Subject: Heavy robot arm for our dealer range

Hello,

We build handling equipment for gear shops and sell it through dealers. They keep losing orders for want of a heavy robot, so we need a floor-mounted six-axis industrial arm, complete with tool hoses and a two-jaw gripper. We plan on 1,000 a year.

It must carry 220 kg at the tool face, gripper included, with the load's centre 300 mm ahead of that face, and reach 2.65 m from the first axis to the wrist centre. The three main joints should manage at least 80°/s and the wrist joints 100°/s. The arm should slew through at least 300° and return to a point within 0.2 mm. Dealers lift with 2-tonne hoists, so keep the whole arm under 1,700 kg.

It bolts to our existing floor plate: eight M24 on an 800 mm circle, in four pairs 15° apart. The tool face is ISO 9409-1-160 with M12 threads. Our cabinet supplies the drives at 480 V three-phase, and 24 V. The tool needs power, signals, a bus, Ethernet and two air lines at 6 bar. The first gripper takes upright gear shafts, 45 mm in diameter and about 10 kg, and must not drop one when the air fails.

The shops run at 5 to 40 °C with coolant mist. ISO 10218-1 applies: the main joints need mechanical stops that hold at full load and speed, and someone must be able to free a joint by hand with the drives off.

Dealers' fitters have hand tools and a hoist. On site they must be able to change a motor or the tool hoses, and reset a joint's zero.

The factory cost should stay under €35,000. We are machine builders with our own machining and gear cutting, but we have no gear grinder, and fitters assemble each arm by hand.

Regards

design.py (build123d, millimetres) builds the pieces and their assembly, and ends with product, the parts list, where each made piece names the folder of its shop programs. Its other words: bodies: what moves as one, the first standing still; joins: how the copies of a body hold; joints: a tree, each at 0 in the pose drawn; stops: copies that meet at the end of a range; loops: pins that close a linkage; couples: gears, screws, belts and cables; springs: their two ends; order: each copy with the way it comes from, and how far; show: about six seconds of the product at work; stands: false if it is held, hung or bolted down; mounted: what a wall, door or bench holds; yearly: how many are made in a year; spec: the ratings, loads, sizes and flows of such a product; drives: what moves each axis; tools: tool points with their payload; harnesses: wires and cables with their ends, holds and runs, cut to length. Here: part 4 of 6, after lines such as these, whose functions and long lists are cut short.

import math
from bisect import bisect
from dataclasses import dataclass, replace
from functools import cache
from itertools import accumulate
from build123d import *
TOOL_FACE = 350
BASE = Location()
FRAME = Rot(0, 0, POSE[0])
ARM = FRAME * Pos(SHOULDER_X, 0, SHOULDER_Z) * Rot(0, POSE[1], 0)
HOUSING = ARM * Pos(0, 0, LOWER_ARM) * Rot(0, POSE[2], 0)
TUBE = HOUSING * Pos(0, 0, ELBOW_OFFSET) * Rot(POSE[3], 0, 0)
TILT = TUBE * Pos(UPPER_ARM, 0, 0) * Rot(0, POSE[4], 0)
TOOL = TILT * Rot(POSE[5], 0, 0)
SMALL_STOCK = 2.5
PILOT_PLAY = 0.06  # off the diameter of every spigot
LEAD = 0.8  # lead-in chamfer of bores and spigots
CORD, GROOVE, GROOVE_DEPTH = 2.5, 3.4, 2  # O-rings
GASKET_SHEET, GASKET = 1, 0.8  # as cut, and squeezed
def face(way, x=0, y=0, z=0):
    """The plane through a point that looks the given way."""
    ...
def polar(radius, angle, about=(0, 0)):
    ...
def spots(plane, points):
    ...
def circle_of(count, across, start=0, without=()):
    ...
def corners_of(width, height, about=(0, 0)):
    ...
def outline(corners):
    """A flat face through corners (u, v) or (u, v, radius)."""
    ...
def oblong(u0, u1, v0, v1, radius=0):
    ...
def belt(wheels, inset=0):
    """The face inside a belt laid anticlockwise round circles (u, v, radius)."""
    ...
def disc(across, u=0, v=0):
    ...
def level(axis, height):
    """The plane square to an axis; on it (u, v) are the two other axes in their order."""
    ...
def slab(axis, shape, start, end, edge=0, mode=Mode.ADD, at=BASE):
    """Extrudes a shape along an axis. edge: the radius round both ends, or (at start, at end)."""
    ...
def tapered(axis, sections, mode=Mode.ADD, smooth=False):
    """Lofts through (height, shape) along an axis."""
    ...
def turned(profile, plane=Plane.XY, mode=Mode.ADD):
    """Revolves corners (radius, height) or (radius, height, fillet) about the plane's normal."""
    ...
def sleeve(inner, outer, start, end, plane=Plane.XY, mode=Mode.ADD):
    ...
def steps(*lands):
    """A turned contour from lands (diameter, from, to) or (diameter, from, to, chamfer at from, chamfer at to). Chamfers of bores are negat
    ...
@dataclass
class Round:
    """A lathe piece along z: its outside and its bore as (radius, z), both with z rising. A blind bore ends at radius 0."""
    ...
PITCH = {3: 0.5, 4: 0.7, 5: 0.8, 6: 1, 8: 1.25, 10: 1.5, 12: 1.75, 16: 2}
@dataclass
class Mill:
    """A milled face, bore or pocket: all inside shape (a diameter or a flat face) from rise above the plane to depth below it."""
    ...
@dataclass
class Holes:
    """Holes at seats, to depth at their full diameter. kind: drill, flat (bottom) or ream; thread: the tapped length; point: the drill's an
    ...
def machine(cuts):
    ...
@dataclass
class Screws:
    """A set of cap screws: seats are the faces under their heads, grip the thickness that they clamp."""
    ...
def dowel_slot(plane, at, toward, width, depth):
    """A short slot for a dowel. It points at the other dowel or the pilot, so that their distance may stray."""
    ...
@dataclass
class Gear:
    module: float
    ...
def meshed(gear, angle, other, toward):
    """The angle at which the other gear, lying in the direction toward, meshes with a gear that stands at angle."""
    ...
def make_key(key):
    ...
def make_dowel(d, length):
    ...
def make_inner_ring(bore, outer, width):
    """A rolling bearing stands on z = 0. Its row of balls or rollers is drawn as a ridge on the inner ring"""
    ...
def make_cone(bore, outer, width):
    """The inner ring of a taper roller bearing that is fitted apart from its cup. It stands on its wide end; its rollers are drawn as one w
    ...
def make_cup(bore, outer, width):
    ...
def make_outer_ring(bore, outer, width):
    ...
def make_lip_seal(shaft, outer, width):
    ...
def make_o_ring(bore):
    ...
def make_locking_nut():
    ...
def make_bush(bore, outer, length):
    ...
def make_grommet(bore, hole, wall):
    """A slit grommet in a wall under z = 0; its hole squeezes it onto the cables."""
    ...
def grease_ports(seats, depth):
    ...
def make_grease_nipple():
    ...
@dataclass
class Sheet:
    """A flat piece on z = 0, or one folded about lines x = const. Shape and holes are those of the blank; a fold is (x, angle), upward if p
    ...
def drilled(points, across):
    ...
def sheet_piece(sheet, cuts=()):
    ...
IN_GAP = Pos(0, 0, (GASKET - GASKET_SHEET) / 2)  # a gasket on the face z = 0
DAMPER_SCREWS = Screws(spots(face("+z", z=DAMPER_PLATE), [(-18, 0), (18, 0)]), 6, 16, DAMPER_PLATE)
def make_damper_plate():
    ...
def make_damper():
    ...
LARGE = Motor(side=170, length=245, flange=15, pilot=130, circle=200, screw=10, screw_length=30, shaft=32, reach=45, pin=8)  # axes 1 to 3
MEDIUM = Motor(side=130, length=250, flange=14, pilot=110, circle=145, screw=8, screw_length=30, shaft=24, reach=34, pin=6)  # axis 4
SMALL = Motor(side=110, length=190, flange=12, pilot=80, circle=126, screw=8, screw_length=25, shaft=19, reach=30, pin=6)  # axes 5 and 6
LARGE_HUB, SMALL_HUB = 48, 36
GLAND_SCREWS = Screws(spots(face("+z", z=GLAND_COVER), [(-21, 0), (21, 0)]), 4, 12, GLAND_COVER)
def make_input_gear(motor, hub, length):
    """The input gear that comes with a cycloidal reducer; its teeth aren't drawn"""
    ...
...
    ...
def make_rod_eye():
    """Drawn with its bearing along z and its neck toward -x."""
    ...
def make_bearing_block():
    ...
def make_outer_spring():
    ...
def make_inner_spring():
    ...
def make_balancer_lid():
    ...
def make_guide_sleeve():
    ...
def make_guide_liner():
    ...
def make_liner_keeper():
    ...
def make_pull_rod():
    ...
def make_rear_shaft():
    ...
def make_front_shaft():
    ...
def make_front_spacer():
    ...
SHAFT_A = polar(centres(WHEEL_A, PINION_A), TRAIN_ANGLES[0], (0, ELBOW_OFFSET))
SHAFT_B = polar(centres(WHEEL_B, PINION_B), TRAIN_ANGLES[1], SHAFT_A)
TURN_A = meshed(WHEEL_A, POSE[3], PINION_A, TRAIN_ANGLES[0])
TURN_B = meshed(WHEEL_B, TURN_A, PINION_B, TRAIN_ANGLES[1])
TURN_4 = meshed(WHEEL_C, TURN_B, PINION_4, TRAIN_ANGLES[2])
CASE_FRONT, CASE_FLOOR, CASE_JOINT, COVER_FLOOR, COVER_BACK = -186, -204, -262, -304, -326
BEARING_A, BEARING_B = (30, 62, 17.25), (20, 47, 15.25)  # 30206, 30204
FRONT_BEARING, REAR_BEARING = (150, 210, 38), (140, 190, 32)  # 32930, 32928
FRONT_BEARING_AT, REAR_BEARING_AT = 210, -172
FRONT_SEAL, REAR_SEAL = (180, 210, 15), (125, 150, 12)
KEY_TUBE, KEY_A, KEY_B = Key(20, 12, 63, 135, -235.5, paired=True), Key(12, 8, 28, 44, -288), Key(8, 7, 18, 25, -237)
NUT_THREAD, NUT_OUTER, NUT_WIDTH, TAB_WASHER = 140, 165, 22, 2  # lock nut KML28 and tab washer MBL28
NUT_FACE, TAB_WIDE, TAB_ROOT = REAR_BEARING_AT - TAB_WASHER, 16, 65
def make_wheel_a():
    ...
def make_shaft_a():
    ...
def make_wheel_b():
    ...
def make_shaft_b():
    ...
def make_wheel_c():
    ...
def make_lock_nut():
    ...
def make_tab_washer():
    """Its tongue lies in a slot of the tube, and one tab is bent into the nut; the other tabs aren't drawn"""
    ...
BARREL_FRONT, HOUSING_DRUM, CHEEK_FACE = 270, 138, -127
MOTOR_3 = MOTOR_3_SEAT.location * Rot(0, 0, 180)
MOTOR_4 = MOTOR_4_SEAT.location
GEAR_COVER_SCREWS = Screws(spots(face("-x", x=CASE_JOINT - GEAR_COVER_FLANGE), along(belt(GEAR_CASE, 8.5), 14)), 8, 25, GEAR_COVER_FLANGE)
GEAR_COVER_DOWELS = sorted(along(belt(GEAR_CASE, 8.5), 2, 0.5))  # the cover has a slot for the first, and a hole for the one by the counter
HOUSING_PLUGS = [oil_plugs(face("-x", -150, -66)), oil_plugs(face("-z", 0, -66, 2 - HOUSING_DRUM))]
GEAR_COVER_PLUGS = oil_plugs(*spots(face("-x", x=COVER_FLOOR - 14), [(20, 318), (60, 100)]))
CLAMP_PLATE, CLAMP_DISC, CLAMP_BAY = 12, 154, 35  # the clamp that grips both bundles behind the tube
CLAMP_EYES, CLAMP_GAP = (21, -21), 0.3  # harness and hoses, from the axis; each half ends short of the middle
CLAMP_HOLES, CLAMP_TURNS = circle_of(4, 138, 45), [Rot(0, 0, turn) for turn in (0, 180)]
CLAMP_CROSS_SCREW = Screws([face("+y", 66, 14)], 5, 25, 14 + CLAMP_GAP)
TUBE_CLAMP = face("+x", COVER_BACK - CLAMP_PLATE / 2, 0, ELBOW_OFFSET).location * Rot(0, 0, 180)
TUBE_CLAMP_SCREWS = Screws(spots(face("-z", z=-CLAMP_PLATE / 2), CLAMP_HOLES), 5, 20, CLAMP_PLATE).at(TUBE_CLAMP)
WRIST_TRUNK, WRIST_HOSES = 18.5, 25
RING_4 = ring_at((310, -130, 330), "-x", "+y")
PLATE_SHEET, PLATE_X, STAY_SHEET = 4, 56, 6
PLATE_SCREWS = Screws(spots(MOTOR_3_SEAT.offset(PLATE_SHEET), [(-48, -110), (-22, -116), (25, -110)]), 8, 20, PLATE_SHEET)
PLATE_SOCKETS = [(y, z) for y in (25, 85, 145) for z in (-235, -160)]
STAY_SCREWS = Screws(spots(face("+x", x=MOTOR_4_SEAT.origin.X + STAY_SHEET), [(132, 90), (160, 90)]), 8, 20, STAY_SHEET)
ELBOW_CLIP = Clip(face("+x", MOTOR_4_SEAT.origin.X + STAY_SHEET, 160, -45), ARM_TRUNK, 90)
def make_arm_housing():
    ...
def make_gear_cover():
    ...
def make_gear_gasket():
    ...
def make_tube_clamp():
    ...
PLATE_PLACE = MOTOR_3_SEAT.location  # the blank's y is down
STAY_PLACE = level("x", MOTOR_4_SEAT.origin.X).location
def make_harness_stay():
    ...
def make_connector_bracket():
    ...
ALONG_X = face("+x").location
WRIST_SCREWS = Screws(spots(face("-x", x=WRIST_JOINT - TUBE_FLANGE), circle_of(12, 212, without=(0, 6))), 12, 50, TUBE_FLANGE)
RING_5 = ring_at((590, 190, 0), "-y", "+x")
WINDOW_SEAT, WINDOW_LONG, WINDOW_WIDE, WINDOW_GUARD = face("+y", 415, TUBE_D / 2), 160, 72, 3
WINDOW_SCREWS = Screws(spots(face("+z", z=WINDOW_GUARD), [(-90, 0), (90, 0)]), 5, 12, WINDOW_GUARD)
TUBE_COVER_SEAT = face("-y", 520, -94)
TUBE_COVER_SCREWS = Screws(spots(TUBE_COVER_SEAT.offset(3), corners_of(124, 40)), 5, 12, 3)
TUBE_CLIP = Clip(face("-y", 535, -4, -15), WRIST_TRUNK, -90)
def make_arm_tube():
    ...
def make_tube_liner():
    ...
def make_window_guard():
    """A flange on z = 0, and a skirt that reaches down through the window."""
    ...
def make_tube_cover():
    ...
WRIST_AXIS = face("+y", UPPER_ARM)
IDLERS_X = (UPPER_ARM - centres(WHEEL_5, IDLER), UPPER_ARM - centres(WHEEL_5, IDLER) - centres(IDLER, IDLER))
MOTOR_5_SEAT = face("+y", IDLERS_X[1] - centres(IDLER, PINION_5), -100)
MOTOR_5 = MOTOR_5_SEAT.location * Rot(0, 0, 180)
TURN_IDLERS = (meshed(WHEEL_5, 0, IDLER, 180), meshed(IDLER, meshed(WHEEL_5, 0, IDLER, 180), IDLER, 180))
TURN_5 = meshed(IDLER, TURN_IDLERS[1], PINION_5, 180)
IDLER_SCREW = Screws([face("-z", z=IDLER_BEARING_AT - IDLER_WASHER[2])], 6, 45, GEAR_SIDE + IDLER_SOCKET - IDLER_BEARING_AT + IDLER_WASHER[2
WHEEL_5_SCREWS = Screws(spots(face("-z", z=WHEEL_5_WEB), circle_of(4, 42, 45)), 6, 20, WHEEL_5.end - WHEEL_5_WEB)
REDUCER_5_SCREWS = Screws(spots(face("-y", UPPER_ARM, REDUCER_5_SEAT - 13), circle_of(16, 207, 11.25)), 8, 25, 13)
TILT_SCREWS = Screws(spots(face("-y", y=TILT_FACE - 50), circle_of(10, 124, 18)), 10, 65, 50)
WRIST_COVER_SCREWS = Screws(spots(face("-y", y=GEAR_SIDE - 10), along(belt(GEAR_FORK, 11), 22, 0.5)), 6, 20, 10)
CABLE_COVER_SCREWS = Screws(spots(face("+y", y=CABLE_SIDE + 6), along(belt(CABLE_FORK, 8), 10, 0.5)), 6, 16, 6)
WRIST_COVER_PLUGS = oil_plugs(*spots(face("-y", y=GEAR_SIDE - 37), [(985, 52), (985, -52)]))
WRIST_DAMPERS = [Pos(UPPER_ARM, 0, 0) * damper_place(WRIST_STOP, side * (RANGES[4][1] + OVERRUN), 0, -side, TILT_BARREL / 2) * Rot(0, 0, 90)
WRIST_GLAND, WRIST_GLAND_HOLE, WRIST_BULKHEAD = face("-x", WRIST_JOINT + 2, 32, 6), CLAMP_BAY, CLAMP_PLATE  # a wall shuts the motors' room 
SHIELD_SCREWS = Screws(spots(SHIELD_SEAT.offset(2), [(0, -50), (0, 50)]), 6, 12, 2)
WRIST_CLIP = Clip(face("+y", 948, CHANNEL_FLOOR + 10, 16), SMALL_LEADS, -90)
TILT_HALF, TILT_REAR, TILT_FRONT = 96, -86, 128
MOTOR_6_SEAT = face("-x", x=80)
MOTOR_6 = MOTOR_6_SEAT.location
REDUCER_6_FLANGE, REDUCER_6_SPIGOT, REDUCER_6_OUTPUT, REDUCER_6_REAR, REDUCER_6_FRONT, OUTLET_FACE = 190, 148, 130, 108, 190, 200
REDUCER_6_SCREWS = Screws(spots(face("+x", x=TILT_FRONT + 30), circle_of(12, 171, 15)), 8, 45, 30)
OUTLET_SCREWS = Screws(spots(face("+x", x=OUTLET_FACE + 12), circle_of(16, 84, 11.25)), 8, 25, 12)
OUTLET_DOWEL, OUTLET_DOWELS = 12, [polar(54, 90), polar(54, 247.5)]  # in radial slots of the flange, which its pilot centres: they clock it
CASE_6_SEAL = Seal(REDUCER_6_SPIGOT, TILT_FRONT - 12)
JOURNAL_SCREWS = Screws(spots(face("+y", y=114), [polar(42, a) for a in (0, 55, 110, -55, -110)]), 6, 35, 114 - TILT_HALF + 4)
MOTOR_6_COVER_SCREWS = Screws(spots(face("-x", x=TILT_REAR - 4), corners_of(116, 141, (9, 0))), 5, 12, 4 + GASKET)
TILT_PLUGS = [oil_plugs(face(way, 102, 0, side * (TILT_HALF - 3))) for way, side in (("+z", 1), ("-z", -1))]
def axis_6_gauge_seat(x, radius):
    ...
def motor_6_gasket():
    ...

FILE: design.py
def make_motor_6_gasket():
    return sheet_piece(motor_6_gasket())


def make_reducer_6_case():
    screws = REDUCER_6_SCREWS.at(ALONG_X.inverse())
    with BuildPart() as case:
        Round(steps((REDUCER_6_SPIGOT - PILOT_PLAY, REDUCER_6_REAR, TILT_FRONT, 1, 0), (REDUCER_6_FLANGE, TILT_FRONT, 168, 0, 2), (156, 168, REDUCER_6_FRONT, 0, 2)), race(REDUCER_6_OUTPUT / 2, REDUCER_6_REAR, REDUCER_6_FRONT, 0.03)).turn()
        CASE_6_SEAL.groove()
        machine([screws.sunk(10, 14), screws.clear()])
    return case.part


INPUT_GEAR_6 = 90


def make_reducer_6_output():
    r, tip = REDUCER_6_OUTPUT / 2, MOTOR_6_SEAT.origin.X + INPUT_GEAR_6 + 1
    with BuildPart() as output:
        Round([*race(r, REDUCER_6_REAR, REDUCER_6_FRONT, -0.03)[:-1], (r - 0.03, OUTLET_FACE - 1), (r - 1, OUTLET_FACE)], [*steps((SMALL_HUB + 6, REDUCER_6_REAR, 120), (SMALL_HUB - 13, 120, tip)), (0, tip)]).turn()
        machine([OUTLET_SCREWS.at(ALONG_X.inverse()).tapped(), Holes("dowels", spots(face("+z", z=OUTLET_FACE), OUTLET_DOWELS), OUTLET_DOWEL, 13, "ream")])
    return output.part

# ---------------------------------------------------------------- hose outlet flange, about the wrist centre; its tool face is ISO 9409-1-160-11-M12
TOOL_DISC, TOOL_CIRCLE, TOOL_PILOT, TOOL_PIN = 200, 160, 100, 12
OUTLET_WAY = (276, 34)  # x and z of the cables' way across
STAR, STAR_THICK, STAR_FACE, GUIDE_FACE = 76, 26, -122, 88
TOOL_SCREWS = Screws(spots(face("+x", x=TOOL_FACE + 15), [polar(TOOL_CIRCLE / 2, a) for a in (0, 30, 150, 180, 210, 330)]), 12, 35, 15)
TOOL_DOWEL = face("+x", TOOL_FACE, 0, TOOL_CIRCLE / 2)
GUIDE_SEAT = face("+y", 272, GUIDE_FACE, 8)
HOSE_GUIDE_SCREWS = Screws(spots(face("+z", z=12), corners_of(76, 76)), 8, 25, 12)
CUFF, CUFF_FLOOR, CUFF_TOP, CUFF_RING = 80, 8, 28, 4  # a screwed ring squeezes the cuff's rib into a groove of the conduit
CUFF_SCREWS = Screws(spots(face("+z", z=CUFF_TOP + CUFF_RING), circle_of(4, 98, 67.5)), 5, 12, CUFF_RING)
TOOL_LINES = (("power robot cable", 11), ("screened signal robot cable", 10), ("screened bus robot cable", 8), ("screened Ethernet robot cable", 7))


@cache
def outlet_casting():
    s, (x, z) = SMALL_STOCK, OUTLET_WAY
    with BuildPart() as outlet:
        turned([(0, OUTLET_FACE - 4), (98, OUTLET_FACE - 4, 3), (98, 216, 4), (86, 220, 6), (86, 320, 6), (TOOL_DISC / 2, 324, 3), (TOOL_DISC / 2, TOOL_FACE + s), (0, TOOL_FACE + s)], face("+x"))
        turned([(0, STAR_FACE), (STAR / 2 + 5, STAR_FACE, 2), (STAR / 2 + 8, -20), (0, -20)], face("+y", x, 0, z))
        slab("y", oblong(-48, 48, -52, 52, 12), 30, GUIDE_FACE + s, at=Pos(GUIDE_SEAT.origin.X, 0, GUIDE_SEAT.origin.Z))
        slab("y", oblong(228, 312, -24, 24, 8), -100, -79, mode=Mode.SUBTRACT, at=Rot(32, 0, 0))  # sunk panel
        turned([(0, OUTLET_FACE + 14), (68, OUTLET_FACE + 14, 8), (68, 318, 8), (TOOL_PILOT / 2 - s, 326), (TOOL_PILOT / 2 - s, 360), (0, 360)], face("+x"), Mode.SUBTRACT)
        sleeve(0, STAR - 8, STAR_FACE - 1, 0, face("+y", x, 0, z), Mode.SUBTRACT)
        sleeve(0, 58, -60, 10, GUIDE_SEAT, Mode.SUBTRACT)
    return outlet.part


def outlet_cuts():
    front = face("+x", x=TOOL_FACE)
    spare = Screws(spots(front.offset(15), [polar(TOOL_CIRCLE / 2, a) for a in (60, 120, 240, 270, 300)]), 12, 35, 15)
    return [Mill("tool face", front, TOOL_DISC + 4, rise=SMALL_STOCK, cored=92), Mill("tool pilot", front, TOOL_PILOT, 26, cored=92, lead=LEAD), TOOL_SCREWS.tapped(), spare.tapped(),
            Holes("dowel", [TOOL_DOWEL], TOOL_PIN, 13, "ream"), OUTLET_SCREWS.sunk(2), axis_6_gauge_seat(OUTLET_FACE + 6, 98),
            Mill("reducer 6 pilot", face("-x", x=OUTLET_FACE - 4), REDUCER_6_OUTPUT, 4, lead=LEAD), OUTLET_SCREWS.clear_from_behind(),
            *(dowel_slot(face("-x", x=OUTLET_FACE), at, (0, 0), OUTLET_DOWEL + 0.1, 17) for at in OUTLET_DOWELS),
            Mill("star seat", face("-y", OUTLET_WAY[0], STAR_FACE, OUTLET_WAY[1]), STAR, 14, cored=STAR - 10, lead=LEAD),
            Mill("guide face", GUIDE_SEAT, oblong(-50, 50, -54, 54, 12), rise=2 * SMALL_STOCK, cored=56), HOSE_GUIDE_SCREWS.at(GUIDE_SEAT.location).tapped()]


def make_outlet_flange():
    casting = outlet_casting()
    with BuildPart() as outlet:
        add(casting)
        machine(outlet_cuts())
    return outlet.part


STAR_PLACE = face("-y", OUTLET_WAY[0], STAR_FACE + 14, OUTLET_WAY[1]).location
STAR_HOLES = [(*polar(24, 360 * k / 7 + 10), d) for k, d in enumerate((17, 18, 13, 12, 13, 14, 17))] + [(-6, 0, 9), (4, 7, 8), (3, -7, 8)]


def make_cable_star():
    with BuildPart() as star:
        turned([(0, 0), (STAR / 2 + 0.4, 0, 1), (STAR / 2 + 0.4, STAR_THICK, 3), (0, STAR_THICK)])
        for (x, y, d), (_, line) in zip(STAR_HOLES, TOOL_LINES):  # a throat grips each line
            turned([(0, 0), (d / 2, 0), (line / 2, 11), (line / 2, 16), (d / 2 - 0.2, 19), (d / 2, STAR_THICK), (0, STAR_THICK)], face("+z", x, y), Mode.SUBTRACT)
        for x, y, d in STAR_HOLES[len(TOOL_LINES):]:
            sleeve(0, d, 0, STAR_THICK, face("+z", x, y), Mode.SUBTRACT)
    return star.part


def make_star_clamp():
    """A worm-drive band that squeezes the star onto its lines."""
    with BuildPart() as clamp:
        sleeve(STAR, STAR + 2, 14.5, 23.5)
        slab("x", disc(9, STAR / 2 + 5, 19.2), -11, 11)
        slab("x", disc(7, STAR / 2 + 5, 19.2), 11, 18)
    return clamp.part


@cache
def hose_guide_casting():
    """A trumpet along z that leads the conduit into the outlet flange; its y is down. A boss and a lug stand on top."""
    with BuildPart() as guide:
        turned([(26, -SMALL_STOCK), (46, -SMALL_STOCK), (46, 15), (72, 15, 6), (106, 44, 8), (106, 60, 2), (94, 60, 2), (68, CUFF_TOP, 20), (30, CUFF_TOP), (30, 10), (26, 10)])
        slab("z", oblong(-47, 47, -50, 50, 10), -SMALL_STOCK, 20)
        sleeve(0, 52, -5, 21, mode=Mode.SUBTRACT)
        turned([(0, 70), (43, 70), (41, 124, 3), (0, 124)], face("-y", -60, 0, 16))
        slab("z", outline([(-104, -76), (-75, -126), (-110, -126), (-110, -76)]), -40, 70, mode=Mode.SUBTRACT)  # clears the wrist at the end of axis 5's range
        slab("x", disc(38, -94, 10), -30, 28, (0, 5))
    return guide.part


def hose_guide_cuts():
    return [Mill("foot", face("-z"), oblong(-49, 49, -52, 52, 11), rise=SMALL_STOCK, cored=50), Mill("cuff seat", face("+z", z=CUFF_TOP), CUFF, CUFF_TOP - CUFF_FLOOR, cored=50, lead=LEAD), CUFF_SCREWS.tapped(),
            HOSE_GUIDE_SCREWS.sunk(18), HOSE_GUIDE_SCREWS.clear(), Holes("lug", [face("+x", 28, -94, 10)], 22, 16, "flat")]


def make_hose_guide():
    casting = hose_guide_casting()
    with BuildPart() as guide:
        add(casting)
        machine(hose_guide_cuts())
    return guide.part


def make_conduit_cuff():
    r, top = WRIST_CONDUIT / 2, CUFF_TOP + 0.4
    middle = (CUFF_FLOOR + CUFF_TOP) / 2
    rib = [(r + depth, middle + z) for depth, z in ((1, 2.5), (0, 1), (0, -1), (1, -2.5))]
    with BuildPart() as cuff:
        turned([(r + 1, CUFF_FLOOR), (CUFF / 2, CUFF_FLOOR), (CUFF / 2 + 0.5, middle), (CUFF / 2 + 0.2, top), (r + 1, top), *rib])
    return cuff.part


def cuff_ring():
    return Sheet(CUFF_RING, disc(114), [disc(WRIST_CONDUIT + 4), *drilled(CUFF_SCREWS.points(), 5.5)])


def make_cuff_ring():
    return sheet_piece(cuff_ring())


# ---------------------------------------------------------------- ring clamps
def ring_profile():
    r, bore, half = RING_OUTER / 2, RING_BORE / 2, RING_WIDTH / 2
    return [(bore, 0), (bore + 0.7, -half, 2), (r - 0.7, -half, 7), (r, 0), (r - 0.7, half, 7), (bore + 0.7, half, 2)]


@cache
def ring_cap_casting():
    with BuildPart() as cap:
        turned(ring_profile())
        slab("x", outline([(RING_SPLIT, 0), (RING_SPLIT + 0.8, 20), (-100, 20), (-100, -20), (RING_SPLIT + 0.8, -20)]), -100, 100, mode=Mode.SUBTRACT)
    return cap.part


def ring_cap_cuts():
    return [*(Mill("screw notch", face("+y", side * 76, 16), oblong(-16, 16, -30, 30, 11), rise=36) for side in (-1, 1)), RING_CAP_SCREWS.clear()]


@cache
def ring_foot_casting():
    half, sole = RING_FOOT_WIDTH / 2, -RING_FOOT - SMALL_STOCK
    foot = lambda inset: outline([(-half + inset, sole + inset), (half - inset, sole + inset), (half + 12 - inset, -50), (20, -62), (-20, -62), (-half - 12 + inset, -50)])
    with BuildPart() as saddle:
        turned(ring_profile())
        tapered("z", [(-RING_WIDTH / 2 + 1, foot(0.7)), (0, foot(0)), (RING_WIDTH / 2 - 1, foot(0.7))])
        slab("x", outline([(-RING_SPLIT, 0), (-RING_SPLIT - 0.8, 20), (100, 20), (100, -20), (-RING_SPLIT - 0.8, -20)]), -100, 100, mode=Mode.SUBTRACT)
    return saddle.part


def ring_foot_cuts():
    return [Mill("sole", face("-y", y=-RING_FOOT), oblong(-50, 50, -26, 26, 11), rise=SMALL_STOCK), RING_FOOT_SCREWS.sunk(24), RING_FOOT_SCREWS.clear(), RING_CAP_SCREWS.tapped()]


def ring_half(casting, cuts):
    with BuildPart() as half:
        add(casting)
        machine(cuts)
    return half.part


def conduit_sleeve(conduit, nose=0):
    """The rubber insert that the ring squeezes onto the conduit's ribs. It is slit toward the ring's foot, and is spread over the laid conduit"""
    r, half = RING_BORE / 2, RING_WIDTH / 2
    with BuildPart() as insert:
        turned([(conduit / 2, -half + 6), (conduit / 2 + 5, -half), (r + 0.2, -half), (r + 0.5, 0), (r + 0.2, half), (conduit / 2 + 5, half), (conduit / 2, half - 6)])
        if nose:
            turned([(HOSES / 2 + 3.5, half + nose - 6), (conduit / 2 - 2, half + nose - 6, 3), (conduit / 2, half - 7), (conduit / 2 + 6, half - 7), (conduit / 2 + 4, half + nose, 6), (HOSES / 2 + 4, half + nose)])
        slab("y", outline([(side * (SLEEVE_SLIT / 2 + abs(z) / 50), z) for side in (1, -1) for z in (-50 * side, 0, 50 * side)]), -RING_BORE, 0, mode=Mode.SUBTRACT)
    return insert.part


@cache
def make_ring_foot():
    return ring_half(ring_foot_casting(), ring_foot_cuts())


@cache
def make_ring_cap():
    return ring_half(ring_cap_casting(), ring_cap_cuts())


@cache
def make_conduit_sleeve():
    return conduit_sleeve(CONDUIT)


def make_conduit_end():
    return conduit_sleeve(CONDUIT, SLEEVE_NOSE)


def make_wrist_sleeve():
    return conduit_sleeve(WRIST_CONDUIT, SLEEVE_NOSE)


# ---------------------------------------------------------------- gripper, about the wrist centre: the jaws slide along y
BRACKET_FLOOR, BRACKET_FRONT, BRACKET_HALF, BRACKET_HIGH = 378, 464, 105, 72
CYLINDER_REAR, CYLINDER_FRONT, CYLINDER_HALF, CYLINDER_HIGH = 434, 524, 110, 50
PISTON_X, PISTON_BORE, STROKE = 474, 56, 16  # 1480 N on each jaw at 6 bar, of which the greased guides leave 1000 N at the vees
RAIL_GROOVE = (507, 515, 6)  # from, to, depth
JAW_FRONT, JAW_INNER, JAW_OUTER, JAW_HIGH = 560, 12, 112, 60
FINGER, FINGER_TIP = 25, 708
FINGER_FLANK = ((FINGER_TIP, 52), (602, 100))
WORK_X, WORK_SHAFT, WORK_JOURNAL = 652, 45, 38
DRIVE_PIN_Y = 44
CYLINDER_SCREWS = [Screws(spots(face(way, z=side * (BRACKET_HIGH - 9)), [(449, -70), (449, 70)]), 8, 25, BRACKET_HIGH - 9 - CYLINDER_HIGH) for way, side in (("+z", 1), ("-z", -1))]
END_CAP_SCREWS = Screws(spots(face("+z", z=6), [(0, -35), (0, 35)]), 5, 16, 6)
END_CAP_HOLES = [END_CAP_SCREWS.clear(), Screws([face("+z", z=6)], 5, 6, 0).tapped()]  # the middle one is for a puller
END_CAP = Round(steps((PISTON_BORE - PILOT_PLAY, -9, -6.4, 1, 0), (PISTON_BORE - 4, -6.4, -3), (PISTON_BORE - PILOT_PLAY, -3, 0), (80, 0, 6, 0, 1)))
PISTON_HALF, PISTON_GROOVE = 41, 33
PISTON_END = steps((PISTON_BORE - 0.1, 0, PISTON_GROOVE - GROOVE / 2), (PISTON_BORE - 4, PISTON_GROOVE - GROOVE / 2, PISTON_GROOVE + GROOVE / 2), (PISTON_BORE - 0.1, PISTON_GROOVE + GROOVE / 2, PISTON_HALF, 0, 3))[1:]
GRIP_PISTON = Round([(r, -z) for r, z in PISTON_END[::-1]] + PISTON_END)
FINGER_SCREWS = Screws(spots(face("+z", z=FINGER - 9), [(544, 34), (544, 90)]), 8, 30, FINGER - 9)
JAWS = [Location(), Rot(180, 0, 0)]
GALLERY = (443, 22)  # x and z of the drilling that joins the two outer chambers
AIR_PORTS = spots(face("-x", x=CYLINDER_REAR), [(0, -8), (22, GALLERY[1])])
CHECK_VALVE = 20  # a double pilot-operated check valve on the ports shuts the air in when a line fails
CHECK_VALVE_SCREWS = Screws(spots(face("-x", x=CYLINDER_REAR - CHECK_VALVE), [(24, -24), (-2, 36)]), 5, 30, CHECK_VALVE)
AIR_INLETS = Screws([port.offset(CHECK_VALVE) for port in AIR_PORTS], 5, 4, 0)
JAW_NIPPLES = [face(way, RAIL_GROOVE[1] + 4.5, (JAW_INNER + JAW_OUTER) / 2, side * JAW_HIGH) for way, side in (("+z", 1), ("-z", -1))]
DRIVE_PIN, PIN_LOCK = 12, (8, 16)  # the pin slides into its piston, where a set screw locks it
PIN_LOCK_SEAT = face("+z", z=DRIVE_PIN / 2 + PIN_LOCK[1])
# A pinion between two racks on the drive pins keeps the jaws centred. They lie under a lid in the cylinder's front, z = 0 on their underside
JAW_PINION, PINION_STUB, STUB_LENGTH = Gear(2, 18, 0, 8, backlash=0.1), 20, 6
RACK_BACK, RACK_END, RACK_GAPS, RACK_PLAY, RACK_LID = 31, -28, range(-4, 2), 0.2, 2
RACK_PLACE = face("+x", x=CYLINDER_FRONT - RACK_LID - 2 * RACK_PLAY - JAW_PINION.end).location
RACK_LID_PLACE = face("+x", x=CYLINDER_FRONT - RACK_LID - RACK_PLAY).location
RACK_LID_SCREWS = Screws(spots(face("+z", z=RACK_LID), [(0, -36.5), (0, 36.5)]), 4, 8, RACK_LID)
JAW_PINION_BLANK = Round(steps((PINION_STUB - 0.08, -STUB_LENGTH, 0, 0.5, 0), (JAW_PINION.tip, 0, JAW_PINION.end, 0.5, 0.5), (PINION_STUB - 0.08, JAW_PINION.end, JAW_PINION.end + RACK_LID, 0, 0.3)))
WORK_SEAT = JAW_HIGH + FINGER
WORK_GEAR = Gear(3, 56, 102, 136)
WORKPIECE = Round(steps((WORK_JOURNAL - 2, -130, -92, 1, 0), (WORK_SHAFT, -92, -48, 1, 1), (WORK_JOURNAL + 2, -48, -25), (WORK_SHAFT, -25, WORK_SEAT, 1, 0),
                        (100, WORK_SEAT, WORK_GEAR.start, 1, 0), (WORK_GEAR.tip, WORK_GEAR.start, WORK_GEAR.end, 1, 1)))


@cache
def gripper_bracket_casting():
    s = SMALL_STOCK
    with BuildPart() as bracket:
        slab("y", oblong(TOOL_FACE - s, BRACKET_FRONT, -BRACKET_HIGH, BRACKET_HIGH, 3), -BRACKET_HALF, BRACKET_HALF, 2)
        turned([(0, TOOL_FACE - 6 - s), (TOOL_PILOT / 2 + s, TOOL_FACE - 6 - s), (TOOL_PILOT / 2 + s, TOOL_FACE - s), (TOOL_DISC / 2, TOOL_FACE - s), (TOOL_DISC / 2, TOOL_FACE + 14, 3), (0, TOOL_FACE + 14)], face("+x"))
        channel = outline([(BRACKET_FLOOR, -CYLINDER_HIGH - 1, 14), (CYLINDER_REAR - 8, -CYLINDER_HIGH - 1), (CYLINDER_REAR - 2, s - CYLINDER_HIGH), (480, s - CYLINDER_HIGH),
                           (480, CYLINDER_HIGH - s), (CYLINDER_REAR - 2, CYLINDER_HIGH - s), (CYLINDER_REAR - 8, CYLINDER_HIGH + 1), (BRACKET_FLOOR, CYLINDER_HIGH + 1, 14)])
        slab("y", channel, -130, 130, mode=Mode.SUBTRACT)
        for jaw in JAWS:  # notches for the leads of jaw sensors
            slab("y", oblong(420, 448, -61, 61, 2), BRACKET_HALF - 14, BRACKET_HALF + 1, mode=Mode.SUBTRACT, at=jaw)
        sleeve(0, 84, 330, 390, face("+x"), Mode.SUBTRACT)
    return bracket.part


def gripper_bracket_cuts():
    back = face("-x", x=TOOL_FACE)
    return [Mill("spigot face", back.offset(6), TOOL_PILOT + 8, rise=SMALL_STOCK, cored=82),
            Mill("flange face", back, Face(oblong(-BRACKET_HALF - 6, BRACKET_HALF + 6, -104, 104, 30).outer_wire(), [disc(TOOL_PILOT - PILOT_PLAY).outer_wire()]), rise=6),
            dowel_slot(back, (0, TOOL_CIRCLE / 2), (0, 0), TOOL_PIN + 0.1, 16),
            Mill("cylinder seat", face("+x", x=BRACKET_FRONT), oblong(-BRACKET_HALF - 14, BRACKET_HALF + 14, -CYLINDER_HIGH, CYLINDER_HIGH, 11), BRACKET_FRONT - CYLINDER_REAR + 8),
            TOOL_SCREWS.sunk(26), TOOL_SCREWS.clear_from_behind(), *(cut for screws in CYLINDER_SCREWS for cut in (screws.sunk(9), screws.clear()))]


def make_gripper_bracket():
    casting = gripper_bracket_casting()
    with BuildPart() as bracket:
        add(casting)
        machine(gripper_bracket_cuts())
    return bracket.part


END_CAPS = [jaw * face("+y", PISTON_X, CYLINDER_HALF).location for jaw in JAWS]
GALLERY_PLUGS = [face(way, GALLERY[0], side * CYLINDER_HALF, GALLERY[1]) for way, side in (("+y", 1), ("-y", -1))] + spots(face("-x", x=CYLINDER_REAR), [(side * (CYLINDER_HALF - 13), GALLERY[1]) for side in (1, -1)])


def pin_slots():
    return [belt([(side * (DRIVE_PIN_Y - 1), 0, 7), (side * (DRIVE_PIN_Y + STROKE), 0, 7)]) for side in (1, -1)]


def cylinder_cuts():
    start, end, depth = RAIL_GROOVE
    lid, pocket = Plane(RACK_LID_PLACE), JAW_PINION.end + 2 * RACK_PLAY
    ends = [face(way, PISTON_X, side * CYLINDER_HALF) for way, side in (("+y", 1), ("-y", -1))]
    return [
        *(Mill("piston bore", plane, PISTON_BORE, CYLINDER_HALF + 0.5, lead=LEAD) for plane in ends), END_CAP_SCREWS.at(END_CAPS[0]).tapped(), END_CAP_SCREWS.at(END_CAPS[1]).tapped(),
        *(Screws(spots(plane, corners_of(62, 76)), 6, 8, 0).tapped() for plane in ends),  # for sensor brackets
        *(Mill("guide groove", face(way, z=side * CYLINDER_HIGH), oblong(start, end, -CYLINDER_HALF - 6, CYLINDER_HALF + 6, 3.5), depth) for way, side in (("+z", 1), ("-z", -1))),
        *(screws.tapped() for screws in CYLINDER_SCREWS),
        Mill("lid recess", face("+x", x=CYLINDER_FRONT), oblong(-86.4, 86.4, -42.4, 42.4, 10.4), RACK_LID + RACK_PLAY),
        Mill("rack pocket", lid, oblong(-80, 80, -RACK_BACK - RACK_PLAY, RACK_BACK + RACK_PLAY, 6.5), pocket),
        Mill("pinion seat", lid.offset(-pocket), PINION_STUB, STUB_LENGTH, lead=0.5), RACK_LID_SCREWS.at(RACK_LID_PLACE).tapped(),
        *(Mill("pin slot", lid.offset(-pocket), slot, 16) for slot in pin_slots()),  # their edges in the bore are rounded by hand for the O-rings
        *(Holes("gallery", [seat], 10, CYLINDER_HALF + 1, thread=12.4, pitch=1.5) for seat in GALLERY_PLUGS[:2]),
        Holes("closing ports", GALLERY_PLUGS[2:], 6, 30, thread=7, pitch=1), Holes("opening port", AIR_PORTS[:1], 4.2, 16), Holes("closing port", AIR_PORTS[1:], 4.2, 9), CHECK_VALVE_SCREWS.tapped()]


def make_cylinder():
    with BuildPart() as cylinder:
        slab("y", oblong(CYLINDER_REAR, CYLINDER_FRONT, -CYLINDER_HIGH, CYLINDER_HIGH), -CYLINDER_HALF, CYLINDER_HALF)
        machine(cylinder_cuts())
    return cylinder.part


def make_check_valve():
    """Its poppets, pilot piston and the two O-rings in its foot aren't drawn"""
    with BuildPart() as valve:
        slab("x", oblong(-11, 33, -32, 44, 2), CYLINDER_REAR - CHECK_VALVE, CYLINDER_REAR)
        machine([CHECK_VALVE_SCREWS.clear(), AIR_INLETS.tapped(), Holes("air ways", AIR_INLETS.seats, 3, CHECK_VALVE + 1)])
    return valve.part


def rack_blank():
    tips, near, far = JAW_PINION.pitch_radius - JAW_PINION.module, DRIVE_PIN_Y - 12, DRIVE_PIN_Y + 12
    return Sheet(JAW_PINION.end, outline([(RACK_END, tips, 1), (near, tips, 4), (near, -12, 10), (far, -12, 10), (far, RACK_BACK, 2), (RACK_END, RACK_BACK, 2)]))


def rack_cuts():
    return [Holes("drive pin", [face("+z", DRIVE_PIN_Y, 0, JAW_PINION.end)], DRIVE_PIN, JAW_PINION.end + 2, "ream")]


@cache
def make_rack():
    m, line = JAW_PINION.module, JAW_PINION.pitch_radius
    half = lambda depth: (math.pi * m / 2 + JAW_PINION.backlash) / 2 - depth * math.tan(math.radians(20))
    gap = outline([(side * half(depth), line + depth) for side, depth in ((-1, -1.1 * m), (1, -1.1 * m), (1, 1.25 * m), (-1, 1.25 * m))])
    with BuildPart() as rack:
        rack_blank().fold()
        for k in RACK_GAPS:
            slab("z", gap, 0, JAW_PINION.end, mode=Mode.SUBTRACT, at=Pos((k + 0.5) * math.pi * m, 0, 0))
        machine(rack_cuts())
    return rack.part


def make_jaw_pinion():
    return round_piece(JAW_PINION_BLANK, gear=JAW_PINION)


def rack_lid():
    return Sheet(RACK_LID, oblong(-86, 86, -42, 42, 10), [disc(PINION_STUB + 0.3), *pin_slots(), *drilled(RACK_LID_SCREWS.points(), 4.5)])


def make_rack_lid():
    return sheet_piece(rack_lid())


def grip_piston_cuts():
    return [Holes("drive pin", [face("+x", x=PISTON_BORE / 2)], DRIVE_PIN + 0.1, 36, point=118), Holes("way for the key", [face("+z", z=PISTON_HALF)], 9, PISTON_HALF - PIN_LOCK_SEAT.origin.Z - 2),
            Holes("M8", [face("+z", z=PISTON_HALF)], PIN_LOCK[0], PISTON_HALF, thread=PISTON_HALF - 3, pitch=PITCH[8])]


@cache
def make_drive_pin():
    with BuildPart() as pin:
        Round(steps((DRIVE_PIN + 0.015, 0, 90, 0.5, 1.2)), [*steps((6, 0, 12), (5, 12, 18)), (0, 18)]).turn()  # ISO 8735, ground to m6
    return pin.part


def jaw_slot():
    """The T-slot that rides on the cylinder's rail, in x and z."""
    start, end, depth = RAIL_GROOVE
    lip, side, floor = CYLINDER_HIGH - depth + 0.5, CYLINDER_HIGH + 0.05, CYLINDER_FRONT + 0.05
    return [(start, -lip), (end - 0.05, -lip), (end - 0.05, -side), (floor, -side), (floor, side), (end - 0.05, side), (end - 0.05, lip), (start, lip)]


def jaw_cuts():
    return [Holes("drive pin", [face("+x", JAW_FRONT, DRIVE_PIN_Y)], DRIVE_PIN, JAW_FRONT - CYLINDER_FRONT + 2, "ream"), *(grease_ports([seat], 11) for seat in JAW_NIPPLES),
            *(Screws(spots(face(way, z=side * (JAW_HIGH + FINGER_SCREWS.grip)), FINGER_SCREWS.points()), 8, 30, FINGER_SCREWS.grip).tapped() for way, side in (("+z", 1), ("-z", -1)))]


@cache
def make_jaw():
    with BuildPart() as jaw:
        slab("y", oblong(RAIL_GROOVE[0] + 1, JAW_FRONT, -JAW_HIGH, JAW_HIGH), JAW_INNER, JAW_OUTER)
        slab("y", outline(jaw_slot()), 0, 130, mode=Mode.SUBTRACT)
        machine(jaw_cuts())
    return jaw.part


def finger_outline(hand):
    """A finger with a square vee round the shaft; hand is 1 for the left one and -1 for the right."""
    apex = WORK_SHAFT / 2 ** 0.5
    corners = [(530, JAW_INNER, 2), (WORK_X - apex + JAW_INNER, JAW_INNER, 2), (WORK_X, apex, 9), (WORK_X + apex - 8, 8, 2), (FINGER_TIP, 8, 2), *((*corner, 4) for corner in FINGER_FLANK), (590, JAW_OUTER, 2), (530, JAW_OUTER, 2)]
    return outline([(x, hand * y, r) for x, y, r in corners])


def finger_screws(hand):
    return Screws(spots(face("+z", z=FINGER_SCREWS.grip), [(x, hand * y) for x, y in FINGER_SCREWS.points()]), 8, 30, FINGER_SCREWS.grip)


def finger_cuts(hand):
    tip, root = (Vector(x, hand * y, FINGER / 2) for x, y in FINGER_FLANK)
    flank = [Plane(tip + (root - tip) * share, z_dir=(root - tip).cross(Vector(0, 0, hand))) for share in (0.1, 0.9)]
    return [finger_screws(hand).sunk(9), finger_screws(hand).clear(), Screws(flank, 8, 10, 0).tapped()]  # the flank takes a sensor's bracket


def finger(hand):
    with BuildPart() as part:
        slab("z", finger_outline(hand), 0, FINGER)
        machine(finger_cuts(hand))
    return part.part


@cache
def make_air_fitting():
    with BuildPart() as fitting:
        Round(steps((5, -4, 0), (12, 0, 18, 0, 1)), steps((2.5, -4, 18))).turn()
    return fitting.part


@cache
def make_grub_screw(d, length):
    with BuildPart() as grub:
        Round(steps((d, -length, 0, 0.6, 0))).turn()
        with BuildSketch():
            RegularPolygon(d / 4, 6, major_radius=False)
        extrude(amount=-0.4 * d, mode=Mode.SUBTRACT)
    return grub.part


@cache
def make_left_finger():
    return finger(1)


@cache
def make_right_finger():
    return finger(-1)


@cache
def make_end_cap():
    return round_piece(END_CAP, END_CAP_HOLES)


@cache
def make_jaw_piston():
    return round_piece(GRIP_PISTON, grip_piston_cuts())


def make_workpiece():
    return round_piece(WORKPIECE, gear=WORK_GEAR)


# ---------------------------------------------------------------- places, in the product's frame
MOTORS = [(LARGE, FRAME * MOTOR_1), (LARGE, FRAME * MOTOR_2), (LARGE, HOUSING * MOTOR_3), (MEDIUM, HOUSING * MOTOR_4), (SMALL, TUBE * MOTOR_5), (SMALL, TILT * MOTOR_6)]
STATORS = [place for _, place in MOTORS]
ROTORS = [FRAME * MOTOR_1_SEAT.location * Rot(0, 0, meshed(CENTRE_GEAR, 0, PINION_1, MOTOR_1_ANGLE)), STATORS[1], STATORS[2], STATORS[3] * Rot(0, 0, TURN_4), TUBE * MOTOR_5_SEAT.location * Rot(0, 0, TURN_5), STATORS[5]]
GLANDS = [place * motor.gland.location for motor, place in MOTORS[:5]]
MOTOR_ENDS = [place * Pos(0, 0, motor.length) for motor, place in MOTORS[:5]]
CROSS_PINS = [rotor * motor.pin_seat(-length).location for rotor, (motor, _), length in zip(ROTORS, MOTORS, (45, 45, 45, 32, 32, 32))]
BASE_SOCKETS = [seat.location for seat in spots(face("-x", x=BOX_END - BOX_SHEET), [SIGNAL_SOCKET, *HOSE_SOCKETS])]
ARM_SOCKETS = [HOUSING * seat.location for seat in spots(face("+x", x=PLATE_X + PLATE_SHEET), PLATE_SOCKETS)]
RINGS = [FRAME * RING_1, ARM * ARM_RINGS[0], ARM * ARM_RINGS[1], HOUSING * RING_4, TUBE * RING_5]
TUBE_AXIS, EYE = TUBE * ALONG_X, ROD * Plane((0, 0, 0), (0, 0, 1), (0, 1, 0)).location
AXIS_A = HOUSING * face("+x", 0, *SHAFT_A).location * Rot(0, 0, TURN_A)
AXIS_B = HOUSING * face("+x", 0, *SHAFT_B).location * Rot(0, 0, TURN_B)
AXIS_5 = TUBE * WRIST_AXIS.location
BEARINGS_A, BEARINGS_B = ([axis * Pos(0, 0, CASE_FLOOR), axis * Pos(0, 0, COVER_FLOOR) * Rot(180, 0, 0)] for axis in (AXIS_A, AXIS_B))  # face to face
DAMPERS = [link * place for link, pair in ((ARM, SHOULDER_DAMPERS), (TUBE, WRIST_DAMPERS), (ARM, ELBOW_DAMPERS)) for place in pair]
NIPPLES = [EYE * EYE_NIPPLE.location, *(TOOL * jaw * seat.location for jaw in JAWS for seat in JAW_NIPPLES)]
CLAMP = HOUSING * TUBE_CLAMP
CLAMP_BUSHES = [CLAMP * Pos(x, 0, CLAMP_PLATE / 2) for x in CLAMP_EYES]
IDLERS = [TUBE * face("+y", x).location * Rot(0, 0, turn) for x, turn in zip(IDLERS_X, TURN_IDLERS)]
TRUNNION_BLOCKS = [FRAME * block * ALONG_Y for block in BLOCKS]
JAW_PISTONS = [TOOL * jaw * face("+y", PISTON_X, DRIVE_PIN_Y).location for jaw in JAWS]
CYLINDER_SEALS = [TOOL * cap * Pos(0, 0, -4.7) for cap in END_CAPS] + [piston * Pos(0, 0, z) for piston in JAW_PISTONS for z in (-PISTON_GROOVE, PISTON_GROOVE)]
FINGERS = {1: [TOOL * jaw * Pos(0, 0, JAW_HIGH) for jaw in JAWS], -1: [TOOL * jaw * Rot(180, 0, 0) * Pos(0, 0, JAW_HIGH) for jaw in JAWS]}
OIL_PLUGS = [(body_name, link * seat.location) for body_name, link, sets in (("frame", FRAME, FRAME_PLUGS), ("housing", HOUSING, [*HOUSING_PLUGS, GEAR_COVER_PLUGS]), ("upper arm", TUBE, [WRIST_COVER_PLUGS]), ("tilt", TILT, TILT_PLUGS))
             for plugs in sets for seat in plugs.seats]
MOTOR_BODIES = ("frame", "frame", "housing", "housing", "upper arm", "tilt")
RING_BODIES = ("frame", "lower arm", "lower arm", "housing", "upper arm")
CLIPS = {"Trunk clip-1": ("base", BASE, BASE_CLIPS[0]), "Trunk clip-2": ("frame", FRAME, HORN_CLIP),
         "Arm clip-1": ("frame", FRAME, PYLON_CLIP), "Arm clip-2": ("frame", FRAME, SHOULDER_CLIP), "Arm clip-3": ("housing", HOUSING, ELBOW_CLIP),
         "Hose clip-1": ("base", BASE, BASE_CLIPS[1]), "Hose clip-2": ("frame", FRAME, CRADLE_CLIP), "Hose clip-3": ("frame", FRAME, BOW_CLIP),
         "Motor clip-1": ("frame", FRAME, MOTOR_2_CLIP), "Tube clip-1": ("upper arm", TUBE, TUBE_CLIP), "Wrist clip-1": ("upper arm", TUBE, WRIST_CLIP)}

SCREWED = {  # every screwed joint: the body that carries it, and its screws
    "reducer 1": ("base", REDUCER_1_SCREWS), "box": ("base", BOX_SCREWS), "box lid": ("base", BOX_LID_SCREWS),
    "power socket": ("base", POWER_SOCKET_SCREWS), "earth": ("base", EARTH_SCREW),
    "frame": ("frame", FRAME_SCREWS.at(FRAME)), "protection tube": ("frame", PROTECTION_SCREWS.at(FRAME)), "bow stay": ("frame", BOW_STAY_SCREWS.at(FRAME)),
    "reducer 2": ("frame", REDUCER_2_SCREWS.at(FRAME)), "bearing blocks": ("frame", BLOCK_SCREWS.at(*BLOCKS).at(FRAME)), "hose bracket": ("frame", HOSE_BRACKET_SCREWS.at(FRAME)),
    "brake board": ("frame", BOARD_SCREWS.at(FRAME * BOARD_PLACES[1])), "recess cover": ("frame", RECESS_COVER_SCREWS.at(FRAME)),
    "button hatch": ("frame", HATCH_SCREWS[0].at(FRAME)), "battery hatch": ("frame", HATCH_SCREWS[1].at(FRAME)),
    "battery": ("frame", BATTERY_SCREWS.at(FRAME * HATCH_PLACES[1])), "centre gear": ("centre gear", CENTRE_GEAR_SCREWS.at(FRAME)),

    "lower arm": ("lower arm", ARM_SCREWS.at(ARM)), "reducer 3": ("lower arm", REDUCER_3_SCREWS.at(ARM)), "front shaft": ("lower arm", FRONT_SHAFT_SCREW.at(ARM)), "arm tab": ("lower arm", ARM_TAB_SCREW.at(ARM)),
    "arm clamps": ("lower arm", ARM_CLAMP_SCREWS.at(*ARM_CLAMPS).at(ARM)),
    "balancer lid": ("balancer", LID_SCREWS.at(BALANCER)), "rear cap": ("balancer", CAP_SCREWS.at(BALANCER)), "guide sleeve": ("balancer", GUIDE_SCREWS.at(BALANCER)), "piston": ("rod", PISTON_SCREWS.at(ROD)),
    "housing": ("housing", HOUSING_SCREWS.at(HOUSING)), "gear cover": ("housing", GEAR_COVER_SCREWS.at(HOUSING)), "tube clamp": ("housing", TUBE_CLAMP_SCREWS.at(HOUSING)),
    "connector bracket": ("housing", PLATE_SCREWS.at(HOUSING)), "harness stay": ("housing", STAY_SCREWS.at(HOUSING)),
    "wrist": ("upper arm", WRIST_SCREWS.at(TUBE)), "tube cover": ("upper arm", TUBE_COVER_SCREWS.at(TUBE)), "reducer 5": ("upper arm", REDUCER_5_SCREWS.at(TUBE)), "idlers": ("upper arm", IDLER_SCREW.at(*IDLERS)),
    "wrist cover": ("upper arm", WRIST_COVER_SCREWS.at(TUBE)), "cable cover": ("upper arm", CABLE_COVER_SCREWS.at(TUBE)), "heat shield": ("upper arm", SHIELD_SCREWS.at(TUBE)),
    "window guard": ("upper arm", WINDOW_SCREWS.at(TUBE * WINDOW_SEAT.location)), "wrist wheel": ("wrist wheel", WHEEL_5_SCREWS.at(AXIS_5)),
    "tilt": ("tilt", TILT_SCREWS.at(TILT)), "journal": ("tilt", JOURNAL_SCREWS.at(TILT)), "reducer 6": ("tilt", REDUCER_6_SCREWS.at(TILT)), "motor cover 6": ("tilt", MOTOR_6_COVER_SCREWS.at(TILT)),
    "outlet": ("tool", OUTLET_SCREWS.at(TOOL)), "hose guide": ("tool", HOSE_GUIDE_SCREWS.at(TOOL * GUIDE_SEAT.location)), "gripper": ("tool", TOOL_SCREWS.at(TOOL)),
    "rack lid": ("tool", RACK_LID_SCREWS.at(TOOL * RACK_LID_PLACE)), "check valve": ("tool", CHECK_VALVE_SCREWS.at(TOOL)), "cuff": ("tool", CUFF_SCREWS.at(TOOL * GUIDE_SEAT.location)),
    **{f"damper {k}": ("upper arm" if k in (3, 4) else "lower arm", DAMPER_SCREWS.at(place)) for k, place in enumerate(DAMPERS, 1)},
    **{f"tube clamp {k}": ("housing", CLAMP_CROSS_SCREW.at(CLAMP * turn)) for k, turn in enumerate(CLAMP_TURNS, 1)},
    **{f"cylinder {k}": ("tool", screws.at(TOOL)) for k, screws in enumerate(CYLINDER_SCREWS, 1)},
    **{f"end cap {k}": ("tool", END_CAP_SCREWS.at(TOOL * cap)) for k, cap in enumerate(END_CAPS, 1)},
    **{f"{name} finger {k}": (f"jaw {k}", finger_screws(hand).at(place)) for name, hand in (("Left", 1), ("Right", -1)) for k, place in enumerate(FINGERS[hand], 1)},
    **{f"motor {k + 1}": (MOTOR_BODIES[k], motor.screws().at(place)) for k, (motor, place) in enumerate(MOTORS)},
    **{f"motor cover {k + 1}": (MOTOR_BODIES[k], motor.cover_screws().at(place)) for k, (motor, place) in enumerate(MOTORS[:5])},
    **{f"gland cover {k + 1}": (MOTOR_BODIES[k], GLAND_SCREWS.at(place)) for k, place in enumerate(GLANDS)},
    **{f"ring foot {k + 1}": (RING_BODIES[k], (RING_FOOT_SCREWS if k else SHELF_SCREWS).at(ring)) for k, ring in enumerate(RINGS)},
    **{f"ring cap {k + 1}": (RING_BODIES[k], RING_CAP_SCREWS.at(ring)) for k, ring in enumerate(RINGS)},
    **{name: (body_name, clip.screw.at(link)) for name, (body_name, link, clip) in CLIPS.items()}}


def screw_places(d, length):
    return [seat.location for _, screws in SCREWED.values() if (screws.d, screws.length) == (d, length) for seat in screws.seats]


def clip_places(piece):
    return [link * clip.place for name, (_, link, clip) in CLIPS.items() if name.startswith(piece)]


if __name__ == "__main__":
    assembly = Compound(children=[
        BASE * make_base(),  # Base-1
        BOX_PLACE * make_connector_box(),  # Connector box-1
        Pos(0, 0, TUNNEL_TOP + GASKET) * make_connector_lid(),  # Connector lid-1
        level("x", BOX_END).location * IN_GAP * make_box_gasket(),  # Box gasket-1
        Pos(0, 0, TUNNEL_TOP) * IN_GAP * make_box_lid_gasket(),  # Box lid gasket-1
        BASE * make_power_socket(),  # Power socket-1
        BASE_SOCKETS[0] * make_bulkhead(),  # Signal socket-1
        *[place * make_bulkhead() for place in BASE_SOCKETS[1:5] + ARM_SOCKETS[:4]],  # Panel socket
        *[place * make_bulkhead(AIR_WAY) for place in BASE_SOCKETS[5:] + ARM_SOCKETS[4:]],  # Hose coupling
        *[place * Rot(180, 0, 0) * Pos(0, 0, wall) * make_bulkhead_nut() for sockets, wall in ((BASE_SOCKETS, BOX_SHEET), (ARM_SOCKETS, PLATE_SHEET)) for place in sockets],  # Panel nut
        BASE * make_reducer_1_case(),  # Reducer 1 case-1
        FRAME * make_reducer_1_output(),  # Reducer 1 output-1
        FRAME * make_reducer_1_input(),  # Reducer 1 input-1
        FRAME * OUTPUT_1_SEAL.place * make_o_ring(OUTPUT_1_SEAL.bore),  # Output 1 O-ring-1
        FRAME * make_centre_gear(),  # Centre gear-1
        ROTORS[0] * make_pinion_1(),  # Axis 1 pinion-1
        FRAME * make_frame(),  # Frame-1
        FRAME * face("-z", z=SEAL_1_AT + SEAL_1[2]).location * make_lip_seal(*SEAL_1),  # Axis 1 seal-1
        FRAME * make_protection_tube(),  # Protection tube-1
        FRAME * Pos(STOP_RADIUS, 0, 0) * make_stop_pin(),  # Stop pin-1
        FRAME * STOP_LOCK_SEAT.offset(STOP_LOCK[1] + (STOP_WAIST - STOP_BOSS) / 2).location * make_grub_screw(*STOP_LOCK),  # Stop lock screw-1
        FRAME * BOARD_PLACES[0] * make_measurement_board(),  # Measurement board-1
        FRAME * BOARD_PLACES[1] * make_brake_board(),  # Brake board-1
        *[FRAME * BOARD_PLACES[0] * Pos(x, y, BOARD) * make_standoff() for x, y in BOARD_HOLES],  # Standoff
        FRAME * RECESS_GLAND.location * make_grommet(BRANCH, RECESS_GLAND_HOLE, FRAME_WALL),  # Grommet-1
        FRAME * RECESS_COVER_PLACE * make_recess_cover(),  # Electronics cover-1
        FRAME * level("y", RECESS_FACE + GASKET).location * IN_GAP * make_recess_gasket(),  # Electronics gasket-1
        *[FRAME * place * Pos(0, 0, -GASKET) * IN_GAP * make_hatch_gasket() for place in HATCH_PLACES],  # Hatch gasket
        FRAME * HATCH_PLACES[0] * make_button_hatch(),  # Button cover-1
        FRAME * HATCH_PLACES[0] * Pos(0, 0, HATCH_SHEET) * make_button_guard(),  # Button guard-1
        *[FRAME * HATCH_PLACES[0] * Pos(x, y) * make_release_button() for x, y in BUTTONS],  # Release button
        FRAME * HATCH_PLACES[1] * make_battery_hatch(),  # Battery cover-1
        FRAME * HATCH_PLACES[1] * make_battery(),  # Battery-1
        FRAME * HOSE_BRACKET_PLACE * make_hose_bracket(),  # Hose bracket-1
        FRAME * BOW_STAY_PLACE * make_bow_stay(),  # Bow stay-1
        *[seat.location * make_locking_nut() for seat in SHELF_SCREWS.at(RINGS[0]).clear_from_behind().seats],  # Nut M8
        FRAME * SHOULDER.location * make_reducer_2_case(),  # Reducer 2 case-1
        FRAME * SHOULDER.location * CASE_2_SEAL.place * make_o_ring(CASE_2_SEAL.bore),  # Case 2 O-ring-1
        ARM * ALONG_Y * make_reducer_2_output(),  # Reducer 2 output-1
        ROTORS[1] * make_input_gear(LARGE, LARGE_HUB, INPUT_GEAR),  # Reducer 2 input-1
        ARM * make_lower_arm(),  # Lower arm-1
        ARM * ARM_TAB.location * make_arm_tab(),  # Arm tab-1
        *[ARM * clamp * Pos(0, 0, -ARM_CLAMP_THICK / 2) * make_arm_clamp() for clamp in ARM_CLAMPS],  # Arm clamp
        *[place * make_damper() for place in DAMPERS[:4]],  # Damper
        *[place * make_damper() for place in DAMPERS[4:]],  # Elbow damper
        *[place * make_damper_plate() for place in DAMPERS],  # Damper plate
        *[place * make_bearing_block() for place in TRUNNION_BLOCKS],  # Bearing block
        *[BALANCER * face(way).offset(TRUNNION_FACE - TRUNNION_BUSH[2]).location * make_bush(*TRUNNION_BUSH) for way in ("+y", "-y")],  # Trunnion bush
        BALANCER * make_balancer_housing(),  # Balancer housing-1
        *[place * make_rear_shaft() for place in TRUNNION_BLOCKS],  # Rear shaft
        BALANCER * Pos(0, 0, CAN_REAR - LID) * make_balancer_lid(),  # Balancer lid-1
        BALANCER * Pos(0, 0, CAN_REAR - LID) * make_rear_cap(),  # Rear cap-1
        BALANCER * make_guide_sleeve(),  # Guide sleeve-1
        BALANCER * make_guide_liner(),  # Guide liner-1
        BALANCER * Pos(0, 0, GUIDE_FRONT) * make_liner_keeper(),  # Liner keeper-1
        BALANCER * Pos(0, 0, SPRING_SEAT - SPRING_LENGTH) * make_outer_spring(),  # Outer spring-1
        BALANCER * Pos(0, 0, SPRING_SEAT - SPRING_LENGTH) * make_inner_spring(),  # Inner spring-1
        ROD * make_piston(),  # Balancer piston-1
        ROD * make_pull_rod(),  # Pull rod-1
        EYE * make_rod_eye(),  # Rod eye-1
        EYE * Pos(0, 0, -EYE_BEARING[2] / 2) * make_outer_ring(*EYE_BEARING),  # Eye bearing outer-1
        EYE * Pos(0, 0, -EYE_BEARING[2] / 2) * make_inner_ring(*EYE_BEARING),  # Eye bearing inner-1
        EYE * face("+z", z=1 - EYE_WIDTH / 2).location * make_lip_seal(*EYE_SEALS[0]),  # Small eye seal-1
        EYE * face("-z", z=EYE_WIDTH / 2 - 1).location * make_lip_seal(*EYE_SEALS[1]),  # Large eye seal-1
        *[place * make_grease_nipple() for place in NIPPLES],  # Grease nipple
        ARM * EAR_PLACE * make_front_shaft(),  # Front shaft-1
        ARM * EAR_PLACE * make_front_spacer(),  # Front spacer-1
        ARM * ELBOW.location * make_reducer_3_case(),  # Reducer 3 case-1
        HOUSING * ALONG_Y * make_reducer_3_output(),  # Reducer 3 output-1
        ARM * ELBOW.location * CASE_3_SEAL.place * make_o_ring(CASE_3_SEAL.bore),  # Case 3 O-ring-1
        HOUSING * ALONG_Y * OUTPUT_3_SEAL.place * make_o_ring(OUTPUT_3_SEAL.bore),  # Output 3 O-ring-1
        ROTORS[2] * make_input_gear(LARGE, LARGE_HUB, INPUT_GEAR),  # Reducer 3 input-1
        HOUSING * make_arm_housing(),  # Arm housing-1
        HOUSING * make_gear_cover(),  # Gear cover-1
        HOUSING * level("x", CASE_JOINT - GASKET).location * IN_GAP * make_gear_gasket(),  # Gear case gasket-1
        *[HOUSING * seat.location * make_dowel(8, 24) for seat in spots(face("+x", x=CASE_JOINT - 12), GEAR_COVER_DOWELS)],  # Cover dowel
        HOUSING * PLATE_PLACE * make_connector_bracket(),  # Connector bracket-1
        HOUSING * STAY_PLACE * make_harness_stay(),  # Harness stay-1
        *[CLAMP * turn * Pos(0, 0, -CLAMP_PLATE / 2) * make_tube_clamp() for turn in CLAMP_TURNS],  # Tube clamp
        *[place * make_grommet(WRIST_TRUNK, CLAMP_BAY, CLAMP_PLATE) for place in (CLAMP_BUSHES[0], TUBE * WRIST_GLAND.location)],  # Wrist trunk grommet
        CLAMP_BUSHES[1] * make_grommet(WRIST_HOSES, CLAMP_BAY, CLAMP_PLATE),  # Wrist hose grommet-1
        TUBE_AXIS * make_arm_tube(),  # Arm tube-1
        TUBE * TUBE_COVER_SEAT.location * make_tube_cover(),  # Tube cover-1
        TUBE_AXIS * make_tube_liner(),  # Tube liner-1
        TUBE * WINDOW_SEAT.location * make_window_guard(),  # Window guard-1
        TUBE_AXIS * Pos(0, 0, FRONT_BEARING_AT) * make_outer_ring(*FRONT_BEARING),  # Front bearing outer-1
        TUBE_AXIS * Pos(0, 0, FRONT_BEARING_AT) * make_inner_ring(*FRONT_BEARING),  # Front bearing inner-1
        TUBE_AXIS * Pos(0, 0, REAR_BEARING_AT) * make_outer_ring(*REAR_BEARING),  # Rear bearing outer-1
        TUBE_AXIS * Pos(0, 0, REAR_BEARING_AT) * make_inner_ring(*REAR_BEARING),  # Rear bearing inner-1
        TUBE_AXIS * Pos(0, 0, BARREL_FRONT - 1) * Rot(180, 0, 0) * make_lip_seal(*FRONT_SEAL),  # Front seal-1
        TUBE_AXIS * Pos(0, 0, COVER_FLOOR - REAR_SEAL[2]) * make_lip_seal(*REAR_SEAL),  # Rear seal-1
        TUBE_AXIS * make_wheel_a(),  # Tube wheel-1
        *[TUBE_AXIS * Rot(0, 0, turn) * make_key(KEY_TUBE) for turn in (0, 180)],  # Tube key
        TUBE_AXIS * Pos(0, 0, NUT_FACE - NUT_WIDTH) * make_lock_nut(),  # Lock nut-1
        TUBE_AXIS * Pos(0, 0, NUT_FACE) * make_tab_washer(),  # Tab washer-1
        AXIS_A * make_shaft_a(),  # Slow shaft-1
        AXIS_A * make_wheel_b(),  # Slow wheel-1
        AXIS_A * make_key(KEY_A),  # Slow key-1
        AXIS_B * make_shaft_b(),  # Fast shaft-1
        AXIS_B * make_wheel_c(),  # Fast wheel-1
        AXIS_B * make_key(KEY_B),  # Fast key-1
        *[place * make_cup(*BEARING_A) for place in BEARINGS_A],  # Slow bearing outer
        *[place * make_cone(*BEARING_A) for place in BEARINGS_A],  # Slow bearing inner
